**Background**

A rental firm hires out painting equipment to makers of toys and plastic parts. Each unit moves to a new booth several times a year. It is run by people who are new to it, gets knocked and hosed down, and is stored between hires. The firm needs a six-axis spraying robot arm on its own floor stand, carrying one automatic air gun. It sprays water-borne paint only.

**Goals**

- Reach 1.5 m, from the waist axis to the tool mounting face.
- Payload 10 kg, with its centre of mass up to 80 mm in front of that face.
- Waist travel of at least 300°, and wrist bend of at least 100° each way.
- Spray passes at up to 1.5 m/s, 1 m from the waist axis.
- Repeatability of ±0.2 mm at the tool mounting face.
- If one of the three main axes is driven into its end of travel at full torque, only cheap, replaceable parts may suffer.
- The position reference survives six months in store without power.
- Routine upkeep is done on site, with the arm standing.
- A middle-priced product, built at 300 a year.

**Constraints**

- Complete unit no heavier than 300 kg.
- Floor contact no larger than 600 by 750 mm; it may be bolted down.
- Tool mounting face to ISO 9409-1-40-4-M6.
- Supply 220 V, 2.5 kW on average, from a control cabinet outside the booth. The cabinet is supplied separately.
- Paint and air reach the gun at 3 bar through 8 mm tubes.
- Paint mist and daily hosing: IP65.
- No silicone anywhere, since it spoils paint.
- The booth is outside any zone of explosive vapour, so no explosion protection is asked for.

# The design

**What 10 kg at full stretch asks of each joint**

I set the links first: shoulder 120 mm ahead of the waist axis and 450 mm up, upper arm 690, forearm 660 on a line 100 above the elbow axis, and 105 from wrist centre to tool face. Stretched level, that reaches 120 + 690 + √(660² + 100²) + 105 = 1,583 mm.

The payload then hangs about 1.54 m from the shoulder. With estimated link masses of 21 kg (upper arm), 16.5 (elbow), 7 (forearm) and 2 (wrist), the shoulder holds about 440 N m and the elbow about 130. The wrist bend holds 10 × 9.81 × 0.185 = 18 N m, plus about 1 for the wrist itself. The waist holds nothing against gravity. It turns about 60 kg m².

**Where the elbow motor goes**

A parallel link would let the elbow motor sit at the shoulder. Motor and reducer weigh about 7.8 kg, so this saves 7.8 × 9.81 × 0.69 = 53 N m of 440. It also adds pivots that must be sealed against paint. The shoulder can carry the extra, so the motor sits on the elbow axis.

The upper arm hangs on one side of turret and elbow. A fork would need a second shank and a second bearing at each end. The single arm is a hollow aluminium casting with 8 mm walls, 128 wide and 71 deep at its waist. As a plain box it has a section modulus of about 93,000 mm³, so the shoulder's peak torque of 1,500 N m gives 16 MPa. Its rounded corners raise that somewhat. Stiffness and casting set the wall, not strength.

**Gears with little play**

A planetary gearbox with 5 arc minutes of play would let the tool face move 1,583 × 5 / 3,438 = 2.3 mm. The three main joints therefore use cycloidal reducers and the wrist uses strain wave units. The bearings in these units also carry the joints; the wrist bend has a second bearing in the fork's other cheek.

- **Waist:** 1.5 kW, 32.54 × 94/26 = 118 to 1. The reducer is rated 490 N m, which gives 490 / 60 = 8 rad/s². At 125°/s the motor runs at 2,450 rpm of 3,000.
- **Shoulder:** the same motor, 121 to 1. It gives 7.2 × 121 = 871 N m before losses, so the reducer's 600 is the limit, against 440 needed.
- **Elbow:** 750 W, 81 to 1, 155 N m after losses against 130.
- **Forearm roll:** 200 W, 29 N m against 19 with the wrist bent square.
- **Wrist bend:** 100 W, 22 N m against 19.
- **Tool turn:** 100 W, 11 N m, which holds 10 kg up to 112 mm off its axis.

Each motor has a brake. The shoulder's holds 12 × 121 = 1,452 N m.

**Cables up the waist, hoses outside**

A waist motor on its own axis would be simplest, but the cables to the other joints would then have to loop round the outside through 340°. I put the motor at the back of the turret instead. A pair of spur gears drives a hollow reducer, and the cables rise through a steel sleeve of 31.75 bore. They twist 170° over about 0.81 m, or 210° a metre. The roll axis is worse: 180° over 0.6 m is 300° a metre. All twelve motor and encoder cables must be torsion-rated, good for 360° a metre.

Shoulder and elbow are crossed by free conduit loops, which bend rather than rub. Paint and air tubes stay outside. A hollow wrist would hide them, but a hirer changing colour wants hoses that come off in minutes. The cost is that roll and tool turn together must stay within one turn.

**A wrist that carries its motors**

Three wrist motors behind the elbow would need concentric shafts down the whole forearm. Two 100 W motors weigh only 1.2 kg together, so they lie crosswise in the fork. One drives the bend through a belt. The other drives the tool through a belt, a cross shaft on the bend axis and a pair of mitre gears, so the controller must move it whenever the wrist bends.

**Crashes that bend a pin**

The waist, shoulder and elbow stops are Ø20 soft steel pins in polyurethane sleeves, standing just past the ranges. At peak torque the shoulder pin takes 1,500 / 0.1275 = 11.8 kN, the waist pin 7.9 and the elbow pin 4.2. With the arm's weight added, the shoulder pin takes (1,500 + 440) / 0.1275 = 15.2 kN and the elbow pin (412 + 130) / 0.098 = 5.5.

By estimate a plain pin bends at about 27 kN, before its socket yields, but that is too late. At the shoulder it would pass 27 × 127.5 = 3,440 N m into the turret, and less the drive's own 1,500 that still leaves 1,940 on a waist reducer that takes 1,764. So each pin has a neck at the mouth of its socket, and the load that bends it falls with the cube of the neck's diameter:

- **Shoulder:** Ø18.5 bends at 21.4 kN. That leaves 21.4 × 127.5 − 1,500 = 1,230 N m on the waist reducer, or 1,430 of its 1,764 when the controller holds the drive to 1,300.
- **Waist:** Ø18 bends at 19.7 kN. That leaves 19.7 × 155 − 1,225 = 1,830 N m, sideways on a shoulder reducer that takes 2,000. About a third of it reaches the elbow reducer, which takes 882.
- **Elbow:** Ø15 bends at 11.4 kN. That leaves 11.4 × 98 − 412 = 705 N m. The forearm's pull and the arm's weight add about 700, which makes 1,400 of the shoulder's 1,500. That is too close to trust on estimated masses, and must be worked out again with the links weighed.

A weaker pin also gives further. At full speed the stretched arm and its motor carry about 155 J, and at the rear stop the arm's weight takes 440 of those 1,230 N m. That bends the shoulder pin by 155 / 790 × 127.5 = 25 mm. It stands out only 28, so it may fold flat and let the arm past. As drawn it can't be counted on to hold the arm, so before release this stop needs more travel at the same load, such as a thicker, crushable buffer.

The pins are turned from mild steel and sit in their blind sockets with a light press fit, without glue. A slide hammer screwed into the M8 thread in the outer end draws a bent one, with its sleeve. At the waist, steel only 6% stronger would bring the shoulder reducer to its 2,000 N m, and mild steel varies by more. So a pin from each batch of bar is bent on trial, and the necks are turned to suit. The sockets must stay whole, so the turret is ductile iron.

**Castings for 300 a year**

Die-casting tools would not pay at this volume, and machining the big links from solid wastes most of the metal. Base, turret, arm, elbow, forearm tube, fork and most covers are sand cast, with 1.2° of draft on most walls and 3 mm of stock on the main machined faces. The base is cast iron, where weight helps. Arm, elbow, forearm tube and fork are A356, tempered to T6. The wrist housing is milled from 6061. Small round parts are turned, and plates and gaskets are laser-cut.

The stand is welded steel. The shoulder's peak torque alone puts 1,500,000 / 318,000 = 5 MPa into its 203 mm square column. The unit's own weight resists tipping with only 253 × 9.81 × 0.27 = 670 N m, so it must be bolted down through its four holes for M16 anchors.

**Keeping paint and water out**

Covers sit on NBR gaskets and shafts run in FKM seals. A V-ring and a gutter guard the waist. The motor hood meets the shoulder on a foam arch, which is the least certain seal.

**Building and upkeep**

The waist is built with the turret upside down and then set on the stand. Shoulder drive, arm, elbow, forearm and wrist follow. The wrist cables are drawn in and the wrist motors plugged in at the forearm's mouth before the fork is screwed on. The rest of the harness, the covers and the gun come last. Two M12 threads on the turret take eye bolts for lifting the arm.

Grease plugs, belts and the encoder cell are reached with the arm standing. The cell sits under a screw cap on the base. To change the roll belt, the wrist cables must be parted under the elbow's top cover, because they pass through the belt. The in-line plugs for that are still to be chosen and given room: the kind used at the forearm's mouth is 14 mm thick and 50 long, and each cable runs straight for only about 60 there. The model shows these cables unbroken. Pairs of Ø3 holes across each joint mark its zero.

**Check against the brief**

- **Reach:** met, 1,583 mm to the tool face against 1,500. Counted to the wrist centre, as some suppliers do, it is 1,478.
- **Payload:** met for holding in every joint, on estimated masses; least margin at the wrist bend, 19 of 22 N m.
- **Travel:** met, waist 340° against 300°, wrist bend 115° each way against 100°.
- **Pass speed:** met, 125°/s at 1 m is 2.2 m/s against 1.5.
- **Repeatability:** to be tested. The spur gears' 0.2 mm of play gives about 0.14 mm at the tool face. The reducers' own lost motion comes on top, and must be had from their makers.
- **Crash:** to be tested at full torque and full speed before release, and so is drawing a bent pin. By the sums above, the necked pins bend before a reducer is overloaded, if their necks suit the steel and the weighed links bear out the elbow's sum. The shoulder's may fold flat and let the arm past, so that stop stays open until it has more travel.
- **Storage:** met with a fresh cell, 2.4 Ah / 0.3 mA = 8,000 hours, or 11 months against six.
- **Upkeep:** met for the encoder cell, the wrist belts and the grease of the three main joints and the wrist gears. The strain wave units have no grease ports, so the life of their first filling is to be tested. Not met for the roll belt, until its plugs are settled. Changing the waist reducer is a repair, and needs the arm taken off.
- **Cost:** not costed; the parts list must be priced before release. **Volume:** the processes suit 300 a year.
- **Mass:** met, 253 kg of 300 by estimate.
- **Floor contact:** met, 540 by 680 mm within 600 by 750. The cable plugs overhang it by 36.
- **Tool face and 8 mm tubes:** met, four M6 on a 40 mm circle, and three tubes of 8 mm. The tubes' pressure loss is still to be worked out, to show that 3 bar reaches the gun.
- **Supply:** 220 V met. Average power to be tested, since the motors' ratings add up to 4.15 kW.
- **IP65:** to be tested, the foam arch first.
- **Silicone:** the gaskets, O-rings and shaft seals are free of it. Foam, sealant and grease grades, and the seals inside bought units, are still to be confirmed.

Other weak spots remain. The outside loops can snag in careless hands, and need a guard that isn't drawn yet. The waist reducer takes a tilting moment of 1,764 N m, which the shoulder's full peak torque could exceed with the arm stretched upright. The controller must therefore cap that torque at 1,300 N m; the drive's data still allow 1,500. The arm's push at shoulder height adds about 330, which makes 1,630 at the waist. With so little to spare, the cap can be fixed only once the arm's real masses are known. The stops are sized for the full 1,500, in case the cap fails. The base has a heavy place beside its connector block that may cast with a void, so first castings should be cut open there.

design.py (build123d, millimetres) builds the pieces and their assembly, and ends with product, the parts list, where each made piece names the folder of its shop programs. Its other words: bodies: what moves as one, the first standing still; joins: how the copies of a body hold; joints: a tree, each at 0 in the pose drawn; flexible: thin and springy; couples: gears, screws, belts and cables; cables: drawn only; order: each copy with the way it comes from, and how far; show: about six seconds of the product at work; stands: false if it is held, hung or bolted down; mounted: what a wall, door or bench holds; slack: loose by nature, but captive; yearly: how many are made in a year; spec: the ratings, loads, sizes and flows of such a product; drives: what moves each axis; tools: tool points with their payload. Part 1 of 6:

FILE: design.py
"""Six-axis spray-painting robot, 1.5 m reach and 10 kg payload, on its pedestal with one automatic gun.

Its motors are enclosed but not purged: it is for water-borne paint, outside any zone of explosive vapour.
"""

import math
from bisect import bisect
from functools import cache
from itertools import accumulate

from build123d import *


class Sizes:
    """The named sizes of one piece or unit."""

    def __init__(self, **sizes):
        vars(self).update(sizes)


# ---------------------------------------------------------------- axes
SHOULDER_X, SHOULDER_Z = 120, 450  # J2 from the middle of the mounting face
UPPER_ARM = 690  # J2 to J3
ELBOW_RISE = 100  # J3 to the line of J4
FOREARM = 660  # J3 to the wrist centre, along J4
FLANGE_X = 105  # wrist centre to the tool flange
Q1, Q2, Q3, Q5 = 19, 31, 37, 26
RANGES = {"J1": (-170, 170), "J2": (-90, 155), "J3": (-133, 82), "J4": (-180, 180), "J5": (-115, 115), "J6": (-360, 360)}  # from home

# ---------------------------------------------------------------- shop standards
DRAFT = 1.2  # on sand castings
STOCK = 3  # machining stock on castings
LEAD = 0.5  # lead-in chamfer of seats and spigots
BREAK = 0.3  # on the cut edges of castings that a hand meets
SPOT = 1.5  # stock on small seats that are spot-faced
FIT = 0.03  # play of a spigot, taken off the spigot
PRESS = 0.03  # interference of a pressed seat
K5, J7, N7 = 0.01, 0.01, 0.02  # seats of bearings and dowels: over the bore on a shaft, under the outside in a housing
H7 = 0.02  # over the outside of a bearing that slides into its seat
PILOT_PLAY, PLATE_PLAY = 0.08, 0.4  # of a cycloidal reducer's pilots; of a motor's in its laser-cut plate
GASKET, GASKET_SET = 1, 0.85  # cover gaskets, free and squeezed
COVER_WALL, COVER_FOOT, COVER_SCREW = 5, 7, 5  # cast covers: wall, thickness under the screw heads, thread
COVER_THREAD, M3_THREAD = 10, 7  # depths of the threads
PITCH = {3: 0.5, 4: 0.7, 5: 0.8, 6: 1, 8: 1.25, 10: 1.5, 12: 1.75, 16: 2, 20: 2.5}  # ISO 261 coarse
CLEAR = {3: 3.4, 4: 4.5, 5: 5.5, 6: 6.6, 8: 9, 10: 11, 16: 18, 20: 22}  # ISO 273
HEAD = {3: 5.5, 4: 7, 5: 8.5, 6: 10, 8: 13, 10: 16, 16: 24}  # ISO 4762
HEX_KEY = {3: 2.5, 4: 3, 5: 4, 6: 5, 8: 6, 10: 8, 16: 14}
SINK = {3: 6, 4: 8, 5: 9.5, 6: 11}  # counterbores and spot faces
POINT = math.tan(math.radians(90 - 118 / 2))  # height of a drill's point over its radius
MARK = Sizes(d=3, depth=2.5, over=3)  # a pair of these holes across each joint lines up at its zero
EARTH_SCREW, FIXTURE_SCREW = 5, 6

# ---------------------------------------------------------------- pedestal
SOLE = Sizes(x=540, y=680, t=15.88, anchors=(490, 630))  # thickness and anchor holes
DECK = Sizes(x=450, y=600, t=6.35, vent=40, fixture=160)
RAIL = Sizes(size=50.8, wall=3, r=5, z=125)
COLUMN = Sizes(size=203.2, wall=6.35, r=12, high=155)
TOP_PLATE = Sizes(size=330, t=18.8, stock=19.05, r=10)
STUD = Sizes(m=20, length=205, inset=70, nut=18, flats=30)
STUD_SLEEVE = Sizes(od=31.75, bore=22.225, hole=32, proud=3)  # welded through the rail, it takes the nuts' squeeze
DECK_Z = RAIL.z + RAIL.size
COLUMN_Z = DECK_Z + DECK.t
TOP_PLATE_Z = COLUMN_Z + COLUMN.high
MOUNT_Z = TOP_PLATE_Z + TOP_PLATE.t

# ---------------------------------------------------------------- bought drive units, all
SERVO_130 = Sizes(frame=130, corner=22, pilot=110, pilot_h=6, circle=145, screws=4, m=8, thread=16, flange=12, stator=85, brake=118, cap=96, cap_l=30, length=170, rotor=72, shaft=22, shaft_l=55, key=(6, 6, 32), plug=(16, 26, 24), encoder=68)
SERVO_80 = Sizes(frame=80, corner=10, pilot=70, pilot_h=3, circle=90, screws=4, m=6, thread=14, flange=8, stator=70, brake=76, cap=66, cap_l=24, length=120, rotor=42, shaft=19, shaft_l=35, key=(6, 6, 25), plug=(14, 20, 18), encoder=51)
SERVO_60 = Sizes(frame=60, corner=8, pilot=50, pilot_h=3, circle=70, screws=4, m=4, flange=7, stator=50, brake=58, cap=52, cap_l=22, length=97, rotor=29, shaft=14, shaft_l=30, key=None, plug=(5.5, 16, 15), encoder=35.5)
SERVO_40 = Sizes(frame=40, corner=4, pilot=30, pilot_h=2.5, circle=46, screws=2, m=4, flange=5, stator=52, brake=38, cap=36, cap_l=26, length=102, rotor=19, shaft=8, shaft_l=25, key=None, plug=(8, 12, 12), encoder=28)
KEY_IN_SHAFT, KEY_IN_HUB, END_SCREW = 3.5, 2.8, 6  # DIN 6885 keyways for a 6 x 6 key; thread in the shaft's end
FLAT = 0.5  # depth of the flat that a set screw bears on
RV1 = Sizes(od=222, flange=22, circle=204, screws=8, m=10, thread=21, pilot=182, depth=20, nose=170, nose_z=44, carrier=150, face=52, out_circle=120, out_screws=12, out_m=10, bore=42, ratio=32.54, bearing_z=14, seat_ring=(184, 2), face_ring=(70, 2.5))
RV2 = Sizes(od=190, flange=20, circle=175, screws=12, m=8, thread=17, pilot=160, depth=30, nose=150, nose_z=29, carrier=130, face=35, out_circle=100, out_screws=12, out_m=10, ratio=121,
            back_circle=144, back_m=6, spigot=124, o_ring=(128, 2.5), adapter=24, sink=9, sleeve=35, seal=47, port=28.5, outlet=90, inlet=-150, link=50, dowel=8, motor=SERVO_130)
RV3 = Sizes(od=145, flange=18, circle=134, screws=12, m=6, thread=14, pilot=122, depth=28, nose=116, nose_z=25, carrier=100, face=31, out_circle=74, out_screws=10, out_m=8, ratio=81,
            back_circle=108, back_m=5, spigot=90, o_ring=(94, 2), adapter=20, sink=8, sleeve=30, seal=42, port=17, outlet=180, inlet=150, link=36, dowel=6, motor=SERVO_80)
SPIGOT_H, SEAL_W, SLIM_W = 3, 7, 4  # spigots of the motor flanges; widths of the lip seals in J1 to J3 and in the wrist
CARRIER_DOWEL = 24  # length of the dowel that clocks a carrier to the upper arm
SW4 = Sizes(od=115, flange=9, circle=102, screws=12, m=4, thread=12.5, body=90, depth=27.5, top=18, out=76, face=21, out_circle=57, out_screws=12, out_m=4, core=35, ratio=50, bore=29, input=42, input_z=-33.5, in_circle=36)
SW5 = Sizes(od=72, flange=6, circle=65, screws=8, m=3, body=58, depth=0, top=27, out=44, face=30, out_circle=34, out_screws=8, out_m=4, core=36, ratio=80)
SW6 = Sizes(**{**vars(SW5), "out_m": 3, "ratio": 50})
B698, B6704, B6806, B6810 = (8, 19, 6), (20, 27, 4), (30, 42, 7), (50, 65, 7)  # ball bearings: bore, outside, width
BALL_6810, BALL_PLAY = 4, 0.04
BELT = Sizes(pitch=3, back=0.8, land=0.38, tooth=[(0.35, 1.15), (0.65, 0.94), (0.88, 0.55), (1.1, 0)], groove=1.28, rim=1.1, play=1.3)  # HTD 3M
BELT4 = Sizes(teeth=82, width=15, driven=48, driver=36)
BELT5 = Sizes(teeth=128, width=9, driven=30, driver=24)
BELT6 = Sizes(teeth=90, width=9, driven=24, driver=24)
MITRE = Sizes(module=1, teeth=20, face=5, hub=16, mount=20, screw_z=16.3, backlash=0.12)
PLUG = Sizes(m=10, pitch=1, length=8, collar=14, collar_h=3, thread=11, way=6, access=18, flange_z=9)  # DIN 908 and DIN 906 grease plugs, their ports and ways
EXTENSION = Sizes(od=14, length=28, hexagon=6, hole=18, grommet=(12.5, 8))  # brings the J3 grease inlet out through the knuckle
# Hard stops just past the ranges of J1 to J3: soft steel pins, whose necks bend before a reducer is overloaded, in bonded polyurethane sleeves; r is from the axis
STOP = Sizes(length=70, glue=0.1, past=0.5, play=0.5, neck_l=6, draw=(8, 12))  # draw: thread that takes a slide hammer
STOP1 = Sizes(pin=20, neck=18, proud=26, buffer=30, boss=40, r=155)
STOP2 = Sizes(pin=20, neck=18.5, proud=28, buffer=45, boss=48, r=127.5)
STOP3 = Sizes(pin=20, neck=15, proud=28, buffer=40, boss=40, r=98)
LUG = Sizes(pin=20, proud=30)
CIRCLIP = Sizes(groove=19, slot=1.3, t=1.2, width=2.6, lug=4, gap=3.6, hole=2, edge=2.2)  # DIN 471, 20 x 1.2
SEAL_RING = (6.2, 10, 1)  # DIN 7603
GLAND = Sizes(m=25, pitch=1.5, thread=9, flats=32, high=26, bore=19, seat=38, spot=2, socket=10)  # conduit fittings
SWIVEL = Sizes(thread=13, stub=14, neck=24, mouth=31, female=32)  # straight swivel fitting, and the female one that it screws into
ANGLED = Sizes(angle=45, knee=23, leg=23, bend=26, od=29)  # fitting on the elbow
CONDUIT, HOSE = 24, 20
HARNESS, BUNDLE, SEAT = 28, 5, 6.3  # its diameter through J1; from its middle to that of the eight arm cables, and from theirs to each
CABLE_D = (6, 5, 5, 5, 8, 8, 4.5, 4.5, 4.5, 4.5, 5.5, 5.5)  # power of J3 to J6, J2 and J1, then their encoders

# ---------------------------------------------------------------- base
FOOT = Sizes(size=310, r=35, t=22, bolts=250, m=16, seat=20, spot=32, dowels=[(135, -82), (82, 135)], dowel=8, dowel_l=35)
DRUM = Sizes(r=140, high=220, wall=9, well=118)
COLLAR = Sizes(r=128, z=214, gutter=138.5, gutter_z=208)  # the well's rim, on which the J1 V-ring runs, and the gutter round it
WEEP = Sizes(d=6, angle=110, z=154.5, fall=5, length=27)  # drains the well
BASE_DECK = Sizes(seat=150, top=154, under=142, boss=78, heads=128)
BLOCK = Sizes(x=-175, half=78, wall=14, window=(96, 74), window_z=87)  # carries the connector box
BOX = Sizes(wide=150, high=172, deep=56, r=14, edge=8, z=128, inset=8.5)
HAN = Sizes(y=27, flange=(43, 113), t=4, cut=(35, 86), screws=(32, 103), housing=(41, 94), high=22, hood=38, gland=26, gland_l=14, entry=22, behind=14)  # 16B industrial connector
BOARD = Sizes(x=84, y=44, t=1.6, r=3, holes=(76, 36), hole=3.2, z=178, standoff=8, cell=(-32, 6), feed=(30, 0))  # encoder battery board
CELL = Sizes(d=14.5, length=50)
HOLDER = Sizes(at=(-146, 78, 112), wall=23, thread=14, body=21, deep=46, floor=4, high=8, bore=15, cap_m=18, cap_pitch=1, cap_thread=6, cap=24, cap_h=10)  # the cell is changed from outside, under this screw cap
J1_SLEEVE = Sizes(od=40, bore=31.75, seat=41, collar=46, collar_h=4, top=276)
J1_BUSH = Sizes(od=32, length=16, flange=38, t=2)  # lines each end of the sleeve
J1_DRAIN = Sizes(z=140, r=30, rib=22)  # lets the old grease out under the reducer
BASE_GRIP = Sizes(size=(74, 42, 12), screws=62, m=5, z=75, pitch=10, places=(5, 1, 10, 8, 3, 7, 0, 6, 9, 4, 2, 11))  # split frame that grips the harness, and the place of each cable in it
GRIP_POST = Sizes(flats=8, length=70, stud=8, boss=14, foot=38)  # two spacers carry the frame on the connector box

# ---------------------------------------------------------------- turret
SKIRT = Sizes(r=136, z=222, rim=257, top=266, ring=113, port_z=241, lug_z=240, lip=130, lip_z=210, plug=8, plug_z=255, thread=12)  # its lip hangs over the base's collar
V_RING = Sizes(seat=118, seat_z=215.5, section=6.5, body=6, lip=0.8)  # V-250L, stretched on from a bore of 225 and fitted 8 high
TURRET_SIDE = [(-95, 226), (112, 226), (116, 335), (205, 410), (205, 492), (130, 552), (30, 541), (-170, 455), (-170, 288)]  # x, z; the back is set out to take the J1 motor
TURRET = Sizes(half=80, corner=28, edge=22, wall=9, floor=274, rim=335, pillar=11, land=-14, cutter=15.875, pad=290, pad_front=-24)
TURRET_RIBS = Sizes(y=56, fronts=(50, 30), tops=(490, 410), back=0, r=8, bar_y=62, bar_z=316, head_y=44, web=36)  # carry the shoulder past the hood's cut-out, on the near and the far side
SHOULDER = Sizes(r=106, near=-82, far=83, seat=-54, seat_back=-28, shroud=98, opening=86, screws=190)
CABLE_BOSS = Sizes(x=(-74, 8), z=(240, 327), y=-108, r=14, edge=8, at=(-38, 300))
GEARS = Sizes(module=1.5, wheel=94, pinion=26, z=236, width=15, pinion_width=18, bore=58, circle=72, hub=34, backlash=0.1, washer=(30, 3))
CHAMBER = Sizes(d=152, step=226, top=254, bearing=262, end_play=0.5, relief=58, seal=52, seal_z=271, lip=44, pinion=46, pinion_z=223.5)
HARNESS_PAD = Sizes(at=(13, -32, 432), size=20)  # carries the clip that grips the harness above J1
EYES = Sizes(x=34, y=40, z=535, m=12, thread=21, seat=30, pad=40, pad_h=6, boss=28, boss_h=34, web=26)  # for two DIN 580 eye bolts, over the folded arm's centre of mass
HOOD = Sizes(high=230, lean=8, gap=5.6, foam=8, band=12, foam_z=-1, bevel=5, boss=18, screws=[(-156.5, 67), (-156.5, -67), (-24, 73), (-24, -73)])
HOOD_SEAT = Sizes(size=(14, 5.5), r=2.5, depth=11.5, boss=24, boss_h=16)  # the front screws lie too deep to spot-face, so their seats are milled from the side
J2_COVER = Sizes(od=206, circle=SHOULDER.screws, base=89, top=74, high=100, edge=14)

# ---------------------------------------------------------------- upper arm
ARM = Sizes(face=-85, inner=88, mid=122, fullness=(3.6, 6), wall=8, seat=-89, heads=-109, cable_way=34, grommet=(10, 24), hollow=(100, 595))
ARM_ROWS = [(0, 100, 170), (60, 95, 169), (140, 82, 166), (240, 72, 162), (380, 64, 159), (490, 65, 159), (600, 71, 162), (UPPER_ARM, 76, 164)]  # along, half width, outer face
SPINE = Sizes(half=24, high=8, crest=[(115, 167), (240, 166), (380, 164), (490, 164), (600, 166)])  # rounded rib from one recess to the other; crest: along, outer face
ARM_HUBS = [Sizes(joint="J2", x=0, pad=90, recess=63, tip=21, reach=138, cable=(-130, 0), ring=(78, 122), rv=RV2, stop=STOP2, ear=(20, 123, 44), tail=(10, 150, 66)),
            Sizes(joint="J3", x=UPPER_ARM, pad=68, recess=48, tip=20, reach=-112, cable=(-138, 15), ring=(56, 92), rv=RV3, stop=STOP3, ear=(18, 93, 53), tail=(8, 95, 58))]  # cable: y and lean of the conduit's way
EAR = Sizes(inner=90, outer=136, edge=4, seat=112)  # ears meet the buffers square on; ear: radius, distance, angle; tail: radius, along, across
LOAD_RING_T = 4.76  # steel rings under the carrier screws' heads
FIXTURE_PADS, FIXTURE_PAD = [(-40, 68), (-40, -68), (UPPER_ARM + 62, 0)], 18  # the arm lies on these while its hubs are cut
BRACKET = Sizes(t=3.04, wide=40, r=4, foot=22, high=54, lean=35, tab=44, hole=25.5, hole_at=24, corner=6, screws=(-13, 10), m=5, at=(0, -10), turn=20)  # holds the end of the shoulder's loop in the J2 recess
CLIPS = [Sizes(at=(240, -20), turn=90, loop=25), Sizes(at=(555, -28), turn=90, loop=HOSE)]  # the lower guides the hoses, the upper clamps them
HOSE_STUD = Sizes(at=(505, -4), turn=-90, boss=16)  # earths the gun's lead
CLIP_Y, CLIP_BOSS, CLIP_SCREW, CLIP_THREAD, CLIP_BAND = -168, 20, 6, 12, 1

# ---------------------------------------------------------------- elbow
ELBOW_SIDE = [(-125, 14), (-70, 14), (-48, -44), (30, -72), (118, -32), (118, 168), (-125, 174)]  # x, z
ELBOW = Sizes(near=-80, far=107, corner=22, edge=18, wall=7, front=122, back=-85, end_wall=18, nose=120, gland=(12, 134), earth=(60, 134))
KNUCKLE = Sizes(r=81, near=-82, far=110, seat=-58, seat_back=-36, shroud=74.5, opening=61, screws=140)
J3_COVER = Sizes(od=156, circle=KNUCKLE.screws, base=64, top=60, high=16, edge=6)
REAR_COVER = Sizes(y=(-80, 107), z=(15, 172), r=18, edge=10, draft=5, low=23, high=84, knee=137, inset=9, end=12)
REAR_WALL = Sizes(window=(68, 73), cables=(-42, 132), cable_d=36, relief=38)
TOP_COVER = Sizes(x=(-78, 94), y=(-60, 90), z=175, r=7, t=4.76, inset=7, rim=14, under=157, screws=4, thread=12)  # opens over the J4 motor's sockets and the wrist cables
ELBOW_GRIP = Sizes(size=(60, 26, 12), screws=48, m=4, pitch=7)  # split frame that grips the wrist cables at the rear wall
J4_GUARD = Sizes(od=41.275, bore=34.925, seat_l=9, end=79)  # keeps the cables off the drive tube
J4_PLATE = Sizes(x=64, y=102, t=4.76, screws=(36, 87), m=5, thread=13)
J4_TUBE = Sizes(flange=47, web=5, lip=2, bore=22.225, belt_x=-105, end=-119)
J4_SLEEVE = Sizes(od=20.637, bore=16.6, seat=20, seat_l=11, tail_l=9, end=-121)
J4_FLANGE = Sizes(od=116, start=136, skirt=92, end=158, recess=72, recess_h=4, circle=98, screws=8, m=6, thread=12)
SLOT = 4  # travel of a motor plate, to tension its belt

# ---------------------------------------------------------------- forearm and wrist
TUBE = Sizes(root=114, flange=10, end=424, front=100, circle=87, screws=8, m=5, thread=12, spigot=70, spigot_h=3.5, bore=64, relief=(67, 8), dowel=5, dowel_l=16, waist=[(0, 41), (45, 38), (130, 37), (246, 37.5)])  # waist: from the root flange, radius
BULKHEAD = Sizes(od=66, t=8, x=-252, circle=32)  # rubber disc in the tube's mouth, which holds the wrist motors' sockets
IN_LINE = Sizes(d=14, fixed=26, free=24, spigot=8, key=(1.6, 0.8))  # the two halves of a wrist motor's connector
# Power and encoder pairs differ in size and in which half is male, J5 and J6 in the angle of the second key, so that each lead fits one place only
WRIST_LEADS = [Sizes(name=f"{joint} {kind}", d=d, points=points, code=code) for joint, code in (("J6", 150), ("J5", 90)) for kind, d, points in (("encoder", 7, 1), ("power", 10, -1))]
FORK = Sizes(r=47, tail=43, tail_x=-165, half=52, gap=37.5, throat=-65, floor=46, crown=3, neck=(-226, -160), bay=(-71, 36, 35), window=(-183, -76, 21.5), pocket=(-185, -72, 32.5), corner=6.5, bore=60)
BELT_COVER = Sizes(high=24, wall=4, foot=4.2, edge=11, boss=56, boss_h=2.5, inset=5.5, m=4, thread=8.5)
WRIST_PLATE = Sizes(x=44, y=64, t=4.76, screws=(24, 54), m=4)
BELT_Y = 64.3  # middle of the wrist belts
WRIST = Sizes(r=40, half=36, shoulder=36, front=44, recess=59, seal=66, floor=24, bore=44, web=16, nose_bore=28, ports=55)
TRUNNION = Sizes(flange=57, t=6, circle=51, shoulder=32, bearing_y=42)
SHAFT_SEAL = Sizes(od=16, gap=0.5, way=14)  # behind the inner bearing of each wrist shaft
CARRIER_T = 4  # flange of the J6 bearing carrier
SHAFT = Sizes(d=8, k5=0.006, collar=10.5, collar_h=3, tip=8, flat=10)
GENERATOR = Sizes(web=8, sink=13, m=4, thread=9, washer=(4.3, 12, 1))  # the J6 wave generator is screwed against its shaft's collar
NOSE = Sizes(start=58, full=72, end=99, tip=63, bore=51, seal=58, m=4, screw_l=6, screw_z=66, mark=92)  # its seal and set screws
TOOL = Sizes(od=50, circle=40, m=6, thread=10, recess=25, recess_h=6, pin=6, pin_h=7, web=7)  # ISO 9409-1-40-4-M6

# ---------------------------------------------------------------- gun
ADAPTER = Sizes(od=56, t=12, spigot_h=5, slot=2, screws=13, m=5, thread=13, sink=6)
BAR = Sizes(wide=38.1, t=15.875, length=195, rod=14, m=6)
ROD = Sizes(d=10, length=80)
GUN = Sizes(offset=40, body=(38, 34), back=-14, front=60, piston=32, piston_l=24, knob=16, knob_l=18, ring=34, ring_l=18, cap=24, cap_l=14, valve=44, air=(20, 43), paint=48, earth=30, way=4, nozzle=1.3)
G_QUARTER = Sizes(d=13.157, pitch=1.337, length=7)  # ISO 228 G1/4 ports


# ================================================================ places
X, Y, Z = Vector(1, 0, 0), Vector(0, 1, 0), Vector(0, 0, 1)


def facing(at, way, x=None):
    """A face at a point; its z points out of the metal."""
    return Plane(origin=at, z_dir=way, x_dir=x or (Y if abs(way.X) > 0.5 else X)).location


def ring(face, circle, count, start=0):
    return [face * Rot(0, 0, start + 360 * k / count) * Pos(circle / 2, 0, 0) for k in range(count)]


def corners(face, size):
    return [face * Pos(i * size[0] / 2, j * size[1] / 2) for i, j in ((1, 1), (-1, 1), (-1, -1), (1, -1))]


def raised(places, by):
    return [place * Pos(0, 0, by) for place in places]


def polar(r, angle):
    return r * math.cos(math.radians(angle)), r * math.sin(math.radians(angle))


def pitch_radius(teeth):
    return teeth * BELT.pitch / (2 * math.pi)


def centres(belt):
    """Distance between the pulleys at which the belt is taut."""
    r1, r2, span = pitch_radius(belt.driven), pitch_radius(belt.driver), belt.teeth * BELT.pitch / 2
    for _ in range(8):
        a = math.asin((r1 - r2) / span)
        span = (belt.teeth * BELT.pitch - r1 * (math.pi + 2 * a) - r2 * (math.pi - 2 * a)) / (2 * math.cos(a))
    return span


def phases(belt):
    """Angles at which a groove of the driven and of the driving pulley takes a belt tooth."""
    r1, r2 = pitch_radius(belt.driven), pitch_radius(belt.driver)
    a = math.asin((r1 - r2) / centres(belt))
    first = math.pi / 2 - a - BELT.pitch / 2 / r1
    second = math.pi / 2 - a - (BELT.pitch / 2 - centres(belt) * math.cos(a)) / r2
    return math.degrees(first) % (360 / belt.driven), math.degrees(second) % (360 / belt.driver)


def motor_screws(face, motor):
    return ring(face, motor.circle, motor.screws, 45)


def case_screws(face, unit):
    return ring(face, unit.circle, unit.screws, 180 / unit.screws)


def output_screws(face, unit):
    return ring(face, unit.out_circle, unit.out_screws, 180 / unit.out_screws)


def dead_angle(joint):
    """The middle of the sector that a joint never reaches."""
    return sum(RANGES[joint]) / 2 + 180


def stop_angle(joint):
    """Between the upper arm's line and the stop pin, when the joint has just passed either end of its range."""
    low, high = RANGES[joint]
    return 180 - (high - low) / 2 - STOP.past


def radial(face, angle, r, z):
    """A place on a rim about the z of a face."""
    return face * Rot(0, 0, angle) * facing((r, 0, z), X)


def between_screws(face, circle, count):
    return ring(face, circle, count, 180 / count)[0]


def cover_edge(x):
    """Half height of the line of belt cover screws."""
    return FORK.r + (FORK.tail - FORK.r) * x / FORK.tail_x - BELT_COVER.inset


O = Location()
FLIP = Rot(180, 0, 0)

# the links' frames
ON_BASE = Pos(0, 0, MOUNT_Z)
ON_TURRET = ON_BASE * Rot(0, 0, Q1)
ON_ARM = ON_TURRET * Pos(SHOULDER_X, 0, SHOULDER_Z) * Rot(0, Q2 - 90, 0)
ON_ELBOW = ON_ARM * Pos(UPPER_ARM, 0, 0) * Rot(0, 90 + Q3, 0)
ON_FORK = ON_ELBOW * Pos(FOREARM, 0, ELBOW_RISE)
ON_WRIST = ON_FORK * Rot(0, Q5, 0)

# pedestal and base
STUDS = corners(O, (DECK.x - RAIL.size, DECK.y - 2 * STUD.inset))
DECK_HOLES = ring(O, DECK.fixture, 2)
FOOT_BOLTS = corners(O, (FOOT.bolts, FOOT.bolts))
FOOT_DOWELS = [Pos(*at) for at in FOOT.dowels]
CARRIER_HEADS = facing((0, 0, BASE_DECK.heads), -Z)
BLOCK_FACE = facing((BLOCK.x, 0, BOX.z), -X, -Y)
BOX_SCREWS = corners(O, (BOX.wide - 2 * BOX.inset, BOX.high - 2 * BOX.inset))
SOCKETS = [Pos(side * HAN.y, 0, BOX.deep) for side in (1, -1)]
BLOCK_WINDOW = BLOCK_FACE * Pos(0, BLOCK.window_z - BOX.z)
BOARD_FACE = BLOCK_FACE * Pos(0, BOARD.z - BOX.z)
HOLDER_SEAT = facing(HOLDER.at, Y)
EARTH = BLOCK_FACE * Pos(52, 10)
POST_FEET = ring(Pos(0, BASE_GRIP.z - BOX.z, GRIP_POST.foot) * FLIP, BASE_GRIP.screws, 2)  # in the box
GRIP_FACE = Pos(0, BASE_GRIP.z - BOX.z, GRIP_POST.foot - GRIP_POST.length) * FLIP
GRIP_HOLES = [Pos(BASE_GRIP.pitch * (k % 4 - 1.5), BASE_GRIP.pitch * (k // 4 - 1)) for k in BASE_GRIP.places]
J1_STOP = Pos(-STOP1.r, 0, DRUM.high)
J1_OUTLET = radial(O, 90, DRUM.r - (J1_DRAIN.z + STOCK) * math.tan(math.radians(DRAFT)), J1_DRAIN.z)
J1_OUTLET_L = round(J1_OUTLET.position.Y - J1_DRAIN.r)
J1_WELL = Pos(0, J1_DRAIN.r, BASE_DECK.seat)
J1_WEEP = radial(O, WEEP.angle, DRUM.r - (WEEP.z + STOCK) * math.tan(math.radians(DRAFT)), WEEP.z) * Rot(WEEP.fall, 0, 0)

# turret
J1_SEAT = facing((0, 0, BASE_DECK.seat + RV1.face), -Z)
J1_MOTOR = facing((-GEARS.module * (GEARS.wheel + GEARS.pinion) / 2, 0, TURRET.pad), Z)
J1_PORTS = [facing((0, side * (SKIRT.r - 1.5), SKIRT.port_z), Y * side) for side in (-1, 1)]
J1_LUG = facing((SKIRT.r, 0, SKIRT.lug_z), X)
SKIRT_HOLES = ring(O, SKIRT.ring + SKIRT.r, 2, 45)
SKIRT_PLUGS = raised(SKIRT_HOLES, SKIRT.plug_z)
HOOD_SCREWS = [Pos(*at) for at in HOOD.screws]
HOOD_SEATS = [facing((x, side * TURRET.half, COVER_FOOT + HOOD_SEAT.size[1] / 2), Y * side) for (x, _), side in zip(HOOD.screws[2:], (1, -1))]
TURRET_RIM = Pos(0, 0, TURRET.rim)
TURRET_GLAND = facing((CABLE_BOSS.at[0], CABLE_BOSS.y + GLAND.spot, CABLE_BOSS.at[1]), -Y)
J2_SEAT = facing((SHOULDER_X, SHOULDER.seat, SHOULDER_Z), -Y)
J2_BACK = facing((SHOULDER_X, SHOULDER.far, SHOULDER_Z), Y)
J2_STOP = facing((SHOULDER_X, SHOULDER.near, SHOULDER_Z), -Y) * Pos(*polar(STOP2.r, 90 - dead_angle("J2")))
HARNESS_CLIP = facing(HARNESS_PAD.at, -X, -Y)
EYE_SEATS = [Pos(EYES.x, side * EYES.y, EYES.z) for side in (1, -1)]

# upper arm and elbow
CLIP_SEATS = [facing((clip.at[0], CLIP_Y, clip.at[1]), -Y) * Rot(0, 0, clip.turn) for clip in CLIPS]
PAD_SEATS = [facing((x, CLIP_Y, z), -Y) for x, z in FIXTURE_PADS]
HOSE_EARTH = facing((HOSE_STUD.at[0], CLIP_Y, HOSE_STUD.at[1]), -Y) * Rot(0, 0, HOSE_STUD.turn)
ARM_EARTH = facing((UPPER_ARM, ARM.heads, 0), -Y, -X)
BRACKET_FOOT = facing((0, ARM.heads, 0), -Y) * Pos(*BRACKET.at) * Rot(0, 0, BRACKET.turn)
BRACKET_SCREWS = [Pos(BRACKET.screws[0], side * BRACKET.screws[1]) for side in (1, -1)]
BRACKET_TAB = Pos(BRACKET.t, 0, BRACKET.high) * Rot(0, BRACKET.lean - 90, 0)  # on the tab's inner face, with x up the tab
BRACKET_HOLE = BRACKET_TAB * Pos(BRACKET.hole_at, 0, BRACKET.t)
SWIVEL_SEAT, ARM_FITTING = BRACKET_FOOT * BRACKET_HOLE, BRACKET_FOOT * BRACKET_HOLE * Pos(0, 0, -BRACKET.t) * FLIP
GROMMETS = [Pos(hub.x + hub.reach, hub.cable[0], 0) * Rot(0, 0, -hub.cable[1]) * facing((0, 0, 0), X * math.copysign(1, hub.reach)) for hub in ARM_HUBS]
J3_SEAT = facing((0, KNUCKLE.seat, 0), -Y)
J3_BACK = facing((0, KNUCKLE.far, 0), Y)
J3_STOP = facing((0, KNUCKLE.near, 0), -Y) * Pos(*polar(STOP3.r, dead_angle("J3") - 90))
ELBOW_GLAND = facing((ELBOW.gland[0], KNUCKLE.near + GLAND.spot, ELBOW.gland[1]), -Y)
ANGLED_MOUTH = Pos(0, 0, ANGLED.knee) * Rot(-ANGLED.angle, 0, 0) * Pos(0, 0, ANGLED.leg)  # it points away from the J3 axis
J4_SEAT = facing((ELBOW.front, 0, ELBOW_RISE), X)
J4_BACK = facing((ELBOW.back, 0, ELBOW_RISE), -X)
J4_MOTOR = J4_BACK * Pos(centres(BELT4), 0)
REAR_FACE = facing((ELBOW.back, 0, 0), -X, -Y)  # its x is the elbow's -y, its y the elbow's z
REAR_SCREWS = [Pos(-y, z) for y in (REAR_COVER.y[0] + REAR_COVER.end, sum(REAR_COVER.y) / 2, REAR_COVER.y[1] - REAR_COVER.end) for z in (REAR_COVER.z[0] + REAR_COVER.inset, REAR_COVER.z[1] - REAR_COVER.inset)]
REAR_CABLES = REAR_FACE * Pos(-REAR_WALL.cables[0], REAR_WALL.cables[1])
REAR_GRIP = REAR_CABLES * Rot(0, 0, 90)
ELBOW_EARTH = facing((ELBOW.earth[0], ELBOW.near, ELBOW.earth[1]), -Y) * Rot(0, 0, 180)
TOP_FACE = Pos(0, 0, TOP_COVER.z)
TOP_LINES = [[low + TOP_COVER.inset + (high - low - 2 * TOP_COVER.inset) * k / (TOP_COVER.screws - 1) for k in range(TOP_COVER.screws)] for low, high in (TOP_COVER.x, TOP_COVER.y)]
TOP_SCREWS = [Pos(x, y) for x in TOP_LINES[0] for y in TOP_LINES[1] if x not in TOP_LINES[0][1:-1] or y not in TOP_LINES[1][1:-1]]

# fork and wrist; a cheek's x points to the elbow
FORK_BACK = facing((TUBE.end - FOREARM, 0, 0), -X)
ROOT_DOWEL, FRONT_DOWEL = between_screws(O, J4_FLANGE.circle, J4_FLANGE.screws), between_screws(O, TUBE.circle, TUBE.screws)
BULKHEAD_FACE = facing((BULKHEAD.x, 0, 0), X)
WRIST_SOCKETS = ring(Pos(0, 0, (BULKHEAD.t + IN_LINE.fixed) / 2), BULKHEAD.circle, 4, 45)
CHEEKS = [facing((0, side * FORK.half, 0), Y * side, -X) for side in (1, -1)]
CHEEK_SEATS = raised(CHEEKS, FORK.floor - FORK.half)
WRIST_MOTORS = [seat * Pos(centres(belt), 0) for seat, belt in zip(CHEEK_SEATS, (BELT5, BELT6))]
BELT_COVER_SCREWS = [Pos(-x, side * cover_edge(x)) for x in (-58, -125) for side in (1, -1)] + [Pos(*polar(FORK.r - BELT_COVER.inset, side * 112.5)) for side in (1, -1)] + [Pos(FORK.tail - FORK.tail_x - BELT_COVER.inset, 0)]
CHEEK_SCREWS = ring(O, SW5.circle, SW5.screws)
WRIST_SIDES = [facing((0, side * WRIST.half, 0), Y * side) for side in (1, -1)]
J5_HEADS = facing((0, WRIST.web, 0), -Y)
TRUNNION_SEAT = facing((0, -WRIST.floor, 0), -Y)
TRUNNION_SCREWS = ring(O, TRUNNION.circle, 6, 30)
WRIST_PORTS = [radial(facing((0, 0, 0), -Y), 180 + side * WRIST.ports, WRIST.r, 0) for side in (-1, 1)]  # grease goes into the gear room by one and out by the other
WRIST_FRONT = facing((WRIST.front, 0, 0), X, -Y)
J6_X = WRIST.front + CARRIER_T  # where the J6 reducer begins
NOSE_SCREWS = [Rot(0, 0, a) * facing((SW6.od / 2, 0, NOSE.screw_z), X) for a in (90, 210, 330)]
TOOL_L = FLANGE_X - J6_X - SW6.face
TOOL_FACE = facing((FLANGE_X, 0, 0), X, Z)
TOOL_SCREWS = ring(O, TOOL.circle, 4, 45)
TOOL_PIN = Pos(TOOL.circle / 2, 0)
BAR_SCREWS = ring(O, ADAPTER.screws, 2)
ROD_HOLE = facing((BAR.wide / 2, 0, BAR.length - BAR.rod), X, Z)

# drives, each in the frame of the link that carries it
J2_FLANGE, J3_FLANGE = [seat * Pos(0, 0, -rv.depth) * FLIP for seat, rv in ((J2_SEAT, RV2), (J3_SEAT, RV3))]
J2_MOTOR = J2_FLANGE * Pos(0, 0, RV2.adapter) * Rot(0, 0, 180)
J3_MOTOR = J3_FLANGE * Pos(0, 0, RV3.adapter) * Rot(0, 0, 180)
J1_ROTOR = J1_MOTOR * Rot(0, 0, 180 / GEARS.pinion)
J4_CASE = J4_MOTOR * FLIP * Rot(0, 0, 90)
J4_BELT = J4_BACK * Pos(0, 0, ELBOW.back - J4_TUBE.belt_x)
WRIST_BELTS = raised(CHEEKS, BELT_Y - FORK.half)
J4_PULLEYS, J5_PULLEYS, J6_PULLEYS = [[at * Rot(0, 0, phases(belt)[0]), at * Pos(centres(belt), 0) * Rot(0, 0, phases(belt)[1])] for at, belt in zip((J4_BELT, *WRIST_BELTS), (BELT4, BELT5, BELT6))]
J4_DRIVE = J4_BACK * Rot(0, 0, phases(BELT4)[0]) * Pos(0, 0, ELBOW.back - ELBOW.front - SW4.input_z)
J4_OUTPUT = J4_SEAT * Pos(0, 0, SW4.face)
J4_ROTOR = J4_MOTOR * Rot(0, 0, phases(BELT4)[1]) * FLIP
J5_ROTOR, J6_ROTOR = [motor * Rot(0, 0, phases(belt)[1]) * FLIP for motor, belt in zip(WRIST_MOTORS, (BELT5, BELT6))]
TUBE_ROOT = J4_SEAT * Pos(0, 0, J4_FLANGE.end - ELBOW.front)
CROSS_TURN = 180 + phases(BELT6)[0] + Q5
CROSS_AXIS = facing((0, 0, 0), -Y) * Rot(0, 0, CROSS_TURN)
J6_AXIS = facing((0, 0, 0), X, -Y) * Rot(0, 0, 180 / MITRE.teeth - CROSS_TURN)
J6_SEAT = WRIST_FRONT * Pos(0, 0, CARRIER_T)
BAR_FOOT = TOOL_FACE * Pos(0, 0, ADAPTER.t - ADAPTER.slot)
GUN_AT = BAR_FOOT * Pos(-GUN.offset, 0, BAR.length - BAR.rod)
AIR_PORTS = [facing((-GUN.body[0] / 2, 0, z), -X) for z in GUN.air]
PAINT_PORT = facing((0, GUN.body[1] / 2, GUN.paint), Y, -X)
GUN_CLAMP = facing((0, -GUN.body[1] / 2, 0), -Y)
GUN_EARTH = facing((0, -GUN.body[1] / 2, GUN.earth), -Y) * Rot(0, 0, 90)

# zero marks, in pairs: on the link that carries the joint, and on the one that it moves
SIDE = facing((0, 0, 0), -Y)
J1_MARKS = [radial(O, 60, SKIRT.r, z) for z in (COLLAR.gutter_z - 6, SKIRT.lip_z + 6)]
J2_MARKS = [radial(Pos(SHOULDER_X, 0, SHOULDER_Z) * SIDE, -30, SHOULDER.r - 1.5, 76), radial(SIDE, -30 - 90, ARM_ROWS[0][1] - 1, 100)]
J3_MARKS = [radial(SIDE, 188, KNUCKLE.r - 1.5, 76), radial(Pos(UPPER_ARM, 0, 0) * SIDE, 188 - 90, ARM_ROWS[-1][1] - 0.8, 100)]
J4_MARKS = [radial(J4_SEAT, 90, ELBOW.nose / 2, -4), radial(O, 90, J4_FLANGE.od / 2, -2)]
J5_MARKS = [radial(SIDE, 90, FORK.r + 0.5, FORK.gap + 4), radial(SIDE, 90, WRIST.r, WRIST.half - 7)]
NOSE_MARK_R = (SW6.od + (NOSE.tip - SW6.od) * (NOSE.mark - NOSE.full) / (NOSE.end - NOSE.full)) / 2
J6_MARKS = [radial(O, 180, NOSE_MARK_R, NOSE.mark), radial(O, 90, TOOL.od / 2, -3)]
NOSE_INDEX = radial(WRIST_FRONT, -90, SW6.od / 2, -4)  # on top of the wrist housing: the nose is set with its upper screw in line with this


# ================================================================ features
def spun(points):
    """The solid that an outline of (radius, z) sweeps round Z."""
    outline = [p for k, p in enumerate(points) if p != points[k - 1]]
    return Solid.revolve(Face(Wire.make_polygon([(r, 0, z) for r, z in outline])), 360, Axis.Z)


def tap_drill(m, pitch=None):
    return round(m - (pitch or PITCH[m]) + 0.01, 1)


def ream_drill(d):
    return round(d - (0.2 if d < 13 else 0.5), 1)


def drilled(m, depth):
    """How deep the hole under a blind thread is drilled."""
    return depth + max(3 * PITCH[m], 2)


class Round(BasePartObject):
    """A cylinder, or a cone that narrows by its draft, from z0 to z1."""

    def __init__(self, d, z0, z1, draft=0, mode=Mode.ADD):
        super().__init__(spun([(0, z0), (d / 2, z0), (d / 2 - abs(z1 - z0) * math.tan(math.radians(draft)), z1), (0, z1)]), mode=mode)


class Block(BasePartObject):
    """A box between two values on each axis."""

    def __init__(self, x, y, z, mode=Mode.ADD):
        super().__init__(Solid.make_box(*(abs(b - a) for a, b in (x, y, z)), Plane((min(x), min(y), min(z)))), mode=mode)


class Bore(BasePartObject):
    """A flat-bottomed hole below a face, with its lead-in; it also clears what stands over the face."""

    def __init__(self, d, depth, lead=0, over=0):
        super().__init__(spun([(0, over), (d / 2 + lead, over), (d / 2 + lead, 0), (d / 2, -lead), (d / 2, -depth), (0, -depth)]), mode=Mode.SUBTRACT)


class Tapped(BasePartObject):
    """A thread at its major diameter, with the drilled hole and its point below."""

    def __init__(self, m, depth, over=0):
        r, end = tap_drill(m) / 2, -drilled(m, depth)
        super().__init__(spun([(0, over), (m / 2, over), (m / 2, -depth), (r, -depth), (r, end), (0, end - r * POINT)]), mode=Mode.SUBTRACT)


class Reamed(BasePartObject):
    """A blind hole that grips a pin of d, with its lead-in, drilled a little deeper."""

    def __init__(self, d, depth, deeper=1, grip=PRESS):
        r, d, end = ream_drill(d) / 2, d - grip, -depth - deeper
        super().__init__(spun([(0, 0), (d / 2 + 0.3, 0), (d / 2, -0.3), (d / 2, -depth), (r, -depth), (r, end), (0, end - r * POINT)]), mode=Mode.SUBTRACT)


class Drilled(BasePartObject):
    """A blind hole with the drill's point; as it stands, a zero mark."""

    def __init__(self, d=MARK.d, depth=MARK.depth, over=MARK.over):
        super().__init__(spun([(0, over), (d / 2, over), (d / 2, -depth), (0, -depth - d / 2 * POINT)]), mode=Mode.SUBTRACT)


class ScrewSeat(BasePartObject):
    """A clearance hole through a cover's foot, with its spot face."""

    def __init__(self, m, foot):
        super().__init__(spun([(0, STOCK), (SINK[m] / 2, STOCK), (SINK[m] / 2, 0), (CLEAR[m] / 2, 0), (CLEAR[m] / 2, -foot), (0, -foot)]), mode=Mode.SUBTRACT)


class Pocket(BasePartObject):
    """A milled pocket with round corners below a face."""

    def __init__(self, size, r, depth, over=0):
        outline = Face.make_rect(*size)
        super().__init__(Solid.extrude(Pos(0, 0, over) * outline.fillet_2d(r, outline.vertices()), (0, 0, -depth - over)), mode=Mode.SUBTRACT)


def socket_depth(stop):
    return STOP.length - stop.proud


def rims(part, *circles):
    """The circular edges about Z that have these (diameter, z)."""
    return [e for e in part.edges().filter_by(GeomType.CIRCLE) if any(abs(e.radius - d / 2) < 1e-3 and (e.arc_center - Vector(0, 0, z)).length < 1e-3 for d, z in circles)]


def rounded_outline(points, r):
    outline = Face(Wire.make_polygon(points))
    outline = outline if outline.normal_at().Z > 0 else -outline
    return outline.fillet_2d(r, outline.vertices())


def rounded_box(x, y, r):
    return rounded_outline([(x[0], y[0]), (x[1], y[0]), (x[1], y[1]), (x[0], y[1])], r)


def teardrop(r1, r2, reach):
    """The outline round a circle at the origin and another at x = reach."""
    s, way = (r1 - r2) / abs(reach), math.copysign(1, reach)
    c = math.sqrt(1 - s * s)
    a, b = (way * r1 * s, r1 * c), (reach + way * r2 * s, r2 * c)
    outline = Face(Wire([Edge.make_line(a, b), Edge.make_three_point_arc(b, (reach + way * r2, 0), (b[0], -b[1])), Edge.make_line((b[0], -b[1]), (a[0], -a[1])), Edge.make_three_point_arc((a[0], -a[1]), (-way * r1, 0), a)]))
    return outline if outline.normal_at().Z > 0 else -outline


def inset(outline, by):
    inner = Face(outline.outer_wire().offset_2d(-by))
    return inner if inner.normal_at().Z > 0 else -inner


def mound(outline, z0, z1, edge=0, draft=DRAFT):
    """An outline drawn from z0 to z1 with draft, its far edge rounded."""
    with BuildPart() as part:
        extrude(Pos(0, 0, z0) * outline, amount=abs(z1 - z0), dir=(0, 0, z1 - z0))
        sides = [f for f in part.faces() if abs(f.normal_at().Z) < 0.5]
        add(part.part.solid().draft(sides, Plane((0, 0, z0), z_dir=(0, 0, z1 - z0)), draft), mode=Mode.REPLACE)
        if edge:
            fillet(part.edges().group_by(Axis.Z)[-1 if z1 > z0 else 0], edge)
    return part.part


def pillow(outline, near, far, edge=0, draft=DRAFT):
    """A side view (x, z) drawn both ways from the parting at y = 0."""
    return Plane.XZ * (mound(outline, 0, -near, edge, draft) + mound(outline, 0, -far, edge, draft))


def roofed(walls, roof, edge):
    """A solid cut off by a roof, which is a solid too, with the edge between them rounded."""
    with BuildPart() as part:
        add(walls)
        add(roof, mode=Mode.INTERSECT)
        tops = [f for f in part.faces() if f.normal_at().Z > 0.5]
        sides = [e for f in part.faces() if f not in tops for e in f.edges()]
        fillet([e for f in tops for e in f.edges() if e in sides], edge)
    return part.part


def scallops(places, outline, m, foot, high, wall=0):
    """The drafted hollows in a cover's side in which its screw heads sit; with a wall, the metal round them."""
    r = HEAD[m] / 2 + 1.3 + wall
    hollow = mound(teardrop(r, r + 6, 16), foot, high + 5, 0, -DRAFT)
    ways = [outline.outer_wire().closest_points(place.position)[0] - place.position for place in places]
    return [place * Rot(0, 0, math.degrees(math.atan2(way.Y, way.X))) * hollow for place, way in zip(places, ways)]


def gable(d, z0, z1):
    fall = d * math.tan(math.radians(DRAFT))
    return Solid.extrude(Face(Wire.make_polygon([(-d, y, z) for y, z in ((0, z0), (d, z0 + fall), (d, z1 - fall), (0, z1), (-d, z1 - fall), (-d, z0 + fall))])), (2 * d, 0, 0))

def gabled(d, z0, z1):
    """A disc on z whose two faces are drafted away from the parting at y = 0."""
    return spun([(0, z0), (d / 2, z0), (d / 2, z1), (0, z1)]) & gable(d, z0, z1)


def section(x, half, z0, z1, mid, fullness, slope):
    """The outline across a link at x: widest at mid, as full as a superellipse above and below, leaning in by the draft."""
    edges = []
    for high, power in zip((z1 - mid, z0 - mid), fullness):
        lean = min(slope * abs(high), 0.6 * half)
        turns = [k * math.pi / 400 for k in range(401)]
        rise = [abs(math.sin(t)) ** (2 / power) if 0 < k < 400 else 0 for k, t in enumerate(turns)]
        fine = [Vector(x, (half - lean * r) * math.copysign(abs(math.cos(t)) ** (2 / power), math.cos(t)), mid + high * r) for t, r in zip(turns, rise)]
        run = [0, *accumulate((b - a).length for a, b in zip(fine, fine[1:]))]
        spots = [(bisect(run, s := run[-1] * k / 12) - 1, s) for k in range(1, 12)]
        points = [fine[0], *(fine[i] + (fine[i + 1] - fine[i]) * ((s - run[i]) / (run[i + 1] - run[i])) for i, s in spots), fine[-1]]
        ways = [Vector(0, -lean, way * high).normalized() * (run[-1] / 12) for way in (1, -1)]
        edges.append(Edge.make_spline(points, ways, parameters=list(range(13)), scale=False))
    return Wire(edges)


def even(rows, count):
    """Rows at even steps, on curves that pass through the given ones and never overshoot them."""
    steps = [math.hypot(b[0] - a[0], max(abs(v - u) for u, v in zip(a[1:], b[1:]))) for a, b in zip(rows, rows[1:])]
    rates = [[(v - u) / h for u, v in zip(a, b)] for a, b, h in zip(rows, rows[1:], steps)]
    slopes = [rates[0], *([2 * p * q / (p + q) if p * q > 0 else 0 for p, q in zip(a, b)] for a, b in zip(rates, rates[1:])), rates[-1]]
    out = []
    for i in range(count):
        s, k = i * sum(steps) / (count - 1), 0
        while k < len(steps) - 1 and s > steps[k]:
            s, k = s - steps[k], k + 1
        t, h = s / steps[k], steps[k]
        out.append([(1 + 2 * t) * (1 - t) ** 2 * a + t * (1 - t) ** 2 * h * p + t * t * (3 - 2 * t) * b + t * t * (t - 1) * h * q for a, b, p, q in zip(rows[k], rows[k + 1], slopes[k], slopes[k + 1])])
    return out


def involute_flank(module, teeth, backlash):
    """One flank of a 20 degree tooth from root to tip, as (radius, angle from the tooth's middle)."""
    pitch, alpha = module * teeth / 2, math.radians(20)
    base, root, tip = pitch * math.cos(alpha), pitch - 1.25 * module, pitch + module
    half = (math.pi * module / 2 - backlash) / (2 * pitch) + math.tan(alpha) - alpha
    angle = lambda r: math.degrees(half - math.tan(a := math.acos(min(base / r, 1))) + a)
    return [(r, angle(r)) for r in (root + (tip - root) * k / 5 for k in range(6))]


def spur_outline(teeth):
    flank, step, edges = involute_flank(GEARS.module, teeth, GEARS.backlash), 360 / teeth, []
    for k in range(teeth):
        up, down = [polar(r, k * step - a) for r, a in flank], [polar(r, k * step + a) for r, a in flank[::-1]]
        edges += [Edge.make_spline(up), Edge.make_line(up[-1], down[0]), Edge.make_spline(down), Edge.make_line(down[-1], polar(flank[0][0], (k + 1) * step - flank[0][1]))]
    return Face(Wire(edges))


# ================================================================ pedestal
def outline_edges(plate):
    """The outer edges of a plate's two faces."""
    return [edge for face in plate.faces().filter_by(Axis.Z) for edge in face.outer_wire().edges()]


def make_sole_plate():
    with BuildPart() as plate:
        with BuildSketch():
            RectangleRounded(SOLE.x, SOLE.y, TOP_PLATE.r)
            with Locations(*corners(O, SOLE.anchors)):  # floor anchors
                Circle(CLEAR[16] / 2, mode=Mode.SUBTRACT)
            with Locations(*STUDS):
                Circle(STUD.m / 2, mode=Mode.SUBTRACT)
        extrude(amount=SOLE.t)
        chamfer(outline_edges(plate), LEAD)
    return plate.part


def box_section(tube):
    with BuildSketch(Plane.YZ) as outline:
        RectangleRounded(tube.size, tube.size, tube.r)
        RectangleRounded(tube.size - 2 * tube.wall, tube.size - 2 * tube.wall, tube.r - tube.wall, mode=Mode.SUBTRACT)
    return outline.sketch


def mitred_rail(length):
    with BuildPart() as rail:
        extrude(box_section(RAIL), amount=length / 2, both=True)
        for end in (1, -1):
            split(bisect_by=Plane((end * (length - RAIL.size) / 2, 0, 0), z_dir=(-end, 1, 0)))
    return rail.part


def make_side_rail():
    with BuildPart() as rail:
        add(mitred_rail(DECK.y))
        with GridLocations(DECK.y - 2 * STUD.inset, 0, 2, 1):
            Hole(STUD_SLEEVE.hole / 2)
    return rail.part


def make_stud_sleeve():
    return sleeve(STUD_SLEEVE.bore, STUD_SLEEVE.od, RAIL.size + STUD_SLEEVE.proud)


def make_end_rail():
    return mitred_rail(DECK.x)


def make_cross_rail():  # under the column
    with BuildPart() as rail:
        extrude(box_section(RAIL), amount=DECK.x / 2 - RAIL.size, both=True)
    return rail.part


def make_deck_plate():
    with BuildPart() as plate:
        with BuildSketch():
            RectangleRounded(DECK.x, DECK.y, RAIL.r)
            Circle(DECK.vent / 2, mode=Mode.SUBTRACT)  # drains the column
            with Locations(*DECK_HOLES):  # take the fixture's screws, inside the column
                Circle(CLEAR[FIXTURE_SCREW] / 2, mode=Mode.SUBTRACT)
            with Locations(*STUDS):
                Circle(CLEAR[STUD.m] / 2, mode=Mode.SUBTRACT)
        extrude(amount=DECK.t)
        chamfer(outline_edges(plate), LEAD)
    return plate.part


def make_column():
    with BuildPart() as column:
        extrude(box_section(COLUMN), amount=COLUMN.high)
    return column.part


def make_top_plate():
    """Carries the base and closes it from below."""
    with BuildPart() as plate:
        with BuildSketch():
            RectangleRounded(TOP_PLATE.size, TOP_PLATE.size, TOP_PLATE.r)
            with Locations(*FOOT_BOLTS):
                Circle(FOOT.m / 2, mode=Mode.SUBTRACT)
            with Locations(*FOOT_DOWELS):
                Circle((FOOT.dowel + PRESS) / 2, mode=Mode.SUBTRACT)
        extrude(amount=TOP_PLATE.t)
        chamfer(outline_edges(plate), LEAD)
    return plate.part


# ================================================================ base
@cache
def base_skin():
    with BuildPart() as skin:
        add(mound(rounded_box((-FOOT.size / 2, FOOT.size / 2), (-FOOT.size / 2, FOOT.size / 2), FOOT.r), -STOCK, FOOT.t, 4, 3))
        Round(2 * DRUM.r, -STOCK, DRUM.high + STOCK, DRAFT)
        add(mound(rounded_box((BLOCK.x - 2 * STOCK + 0.1, 0), (-BLOCK.half - 4, BLOCK.half + 4), 6), -STOCK, DRUM.high + STOCK, 0, 1))
        fillet([e for e in skin.edges().filter_by(GeomType.CIRCLE) if abs(e.arc_center.Z - FOOT.t) < 0.01 and e.radius > DRUM.well], 5)
    return skin.part


@cache
def base_room():
    with BuildPart() as room:
        Round(2 * (DRUM.r - DRUM.wall), -STOCK, BASE_DECK.under, DRAFT)
        fillet(room.edges().group_by(Axis.Z)[-1], 6)
        with Locations((0, 0, BASE_DECK.heads - STOCK)):  # boss under the reducer
            Round(2 * BASE_DECK.boss, 0, BASE_DECK.top, -10, mode=Mode.SUBTRACT)
        add(mound(rounded_box((BLOCK.x + BLOCK.wall, -DRUM.well + 20), (-BLOCK.half + 16, BLOCK.half - 16), 8), 30, BASE_DECK.under - 8, 4))
        Round(2 * DRUM.well + 3, DRUM.high + STOCK, BASE_DECK.top, DRAFT)  # well for the reducer
        fillet(room.edges().filter_by_position(Axis.Z, BASE_DECK.top - 0.1, BASE_DECK.top + 0.1), 5)
        add(mound(rounded_box((BLOCK.x + BLOCK.wall, -DRUM.well + 24), (-BLOCK.half + 24, BLOCK.half - 24), 8), BASE_DECK.top + 5, DRUM.high - 30, 4))  # cores out the block
        with Locations(J1_STOP):
            Round(STOP1.boss, BASE_DECK.top - DRUM.high, 0, mode=Mode.SUBTRACT)
        Block((-J1_DRAIN.rib / 2, J1_DRAIN.rib / 2), (0, DRUM.r), (J1_DRAIN.z - J1_DRAIN.rib / 2, BASE_DECK.seat), mode=Mode.SUBTRACT)
    return room.part
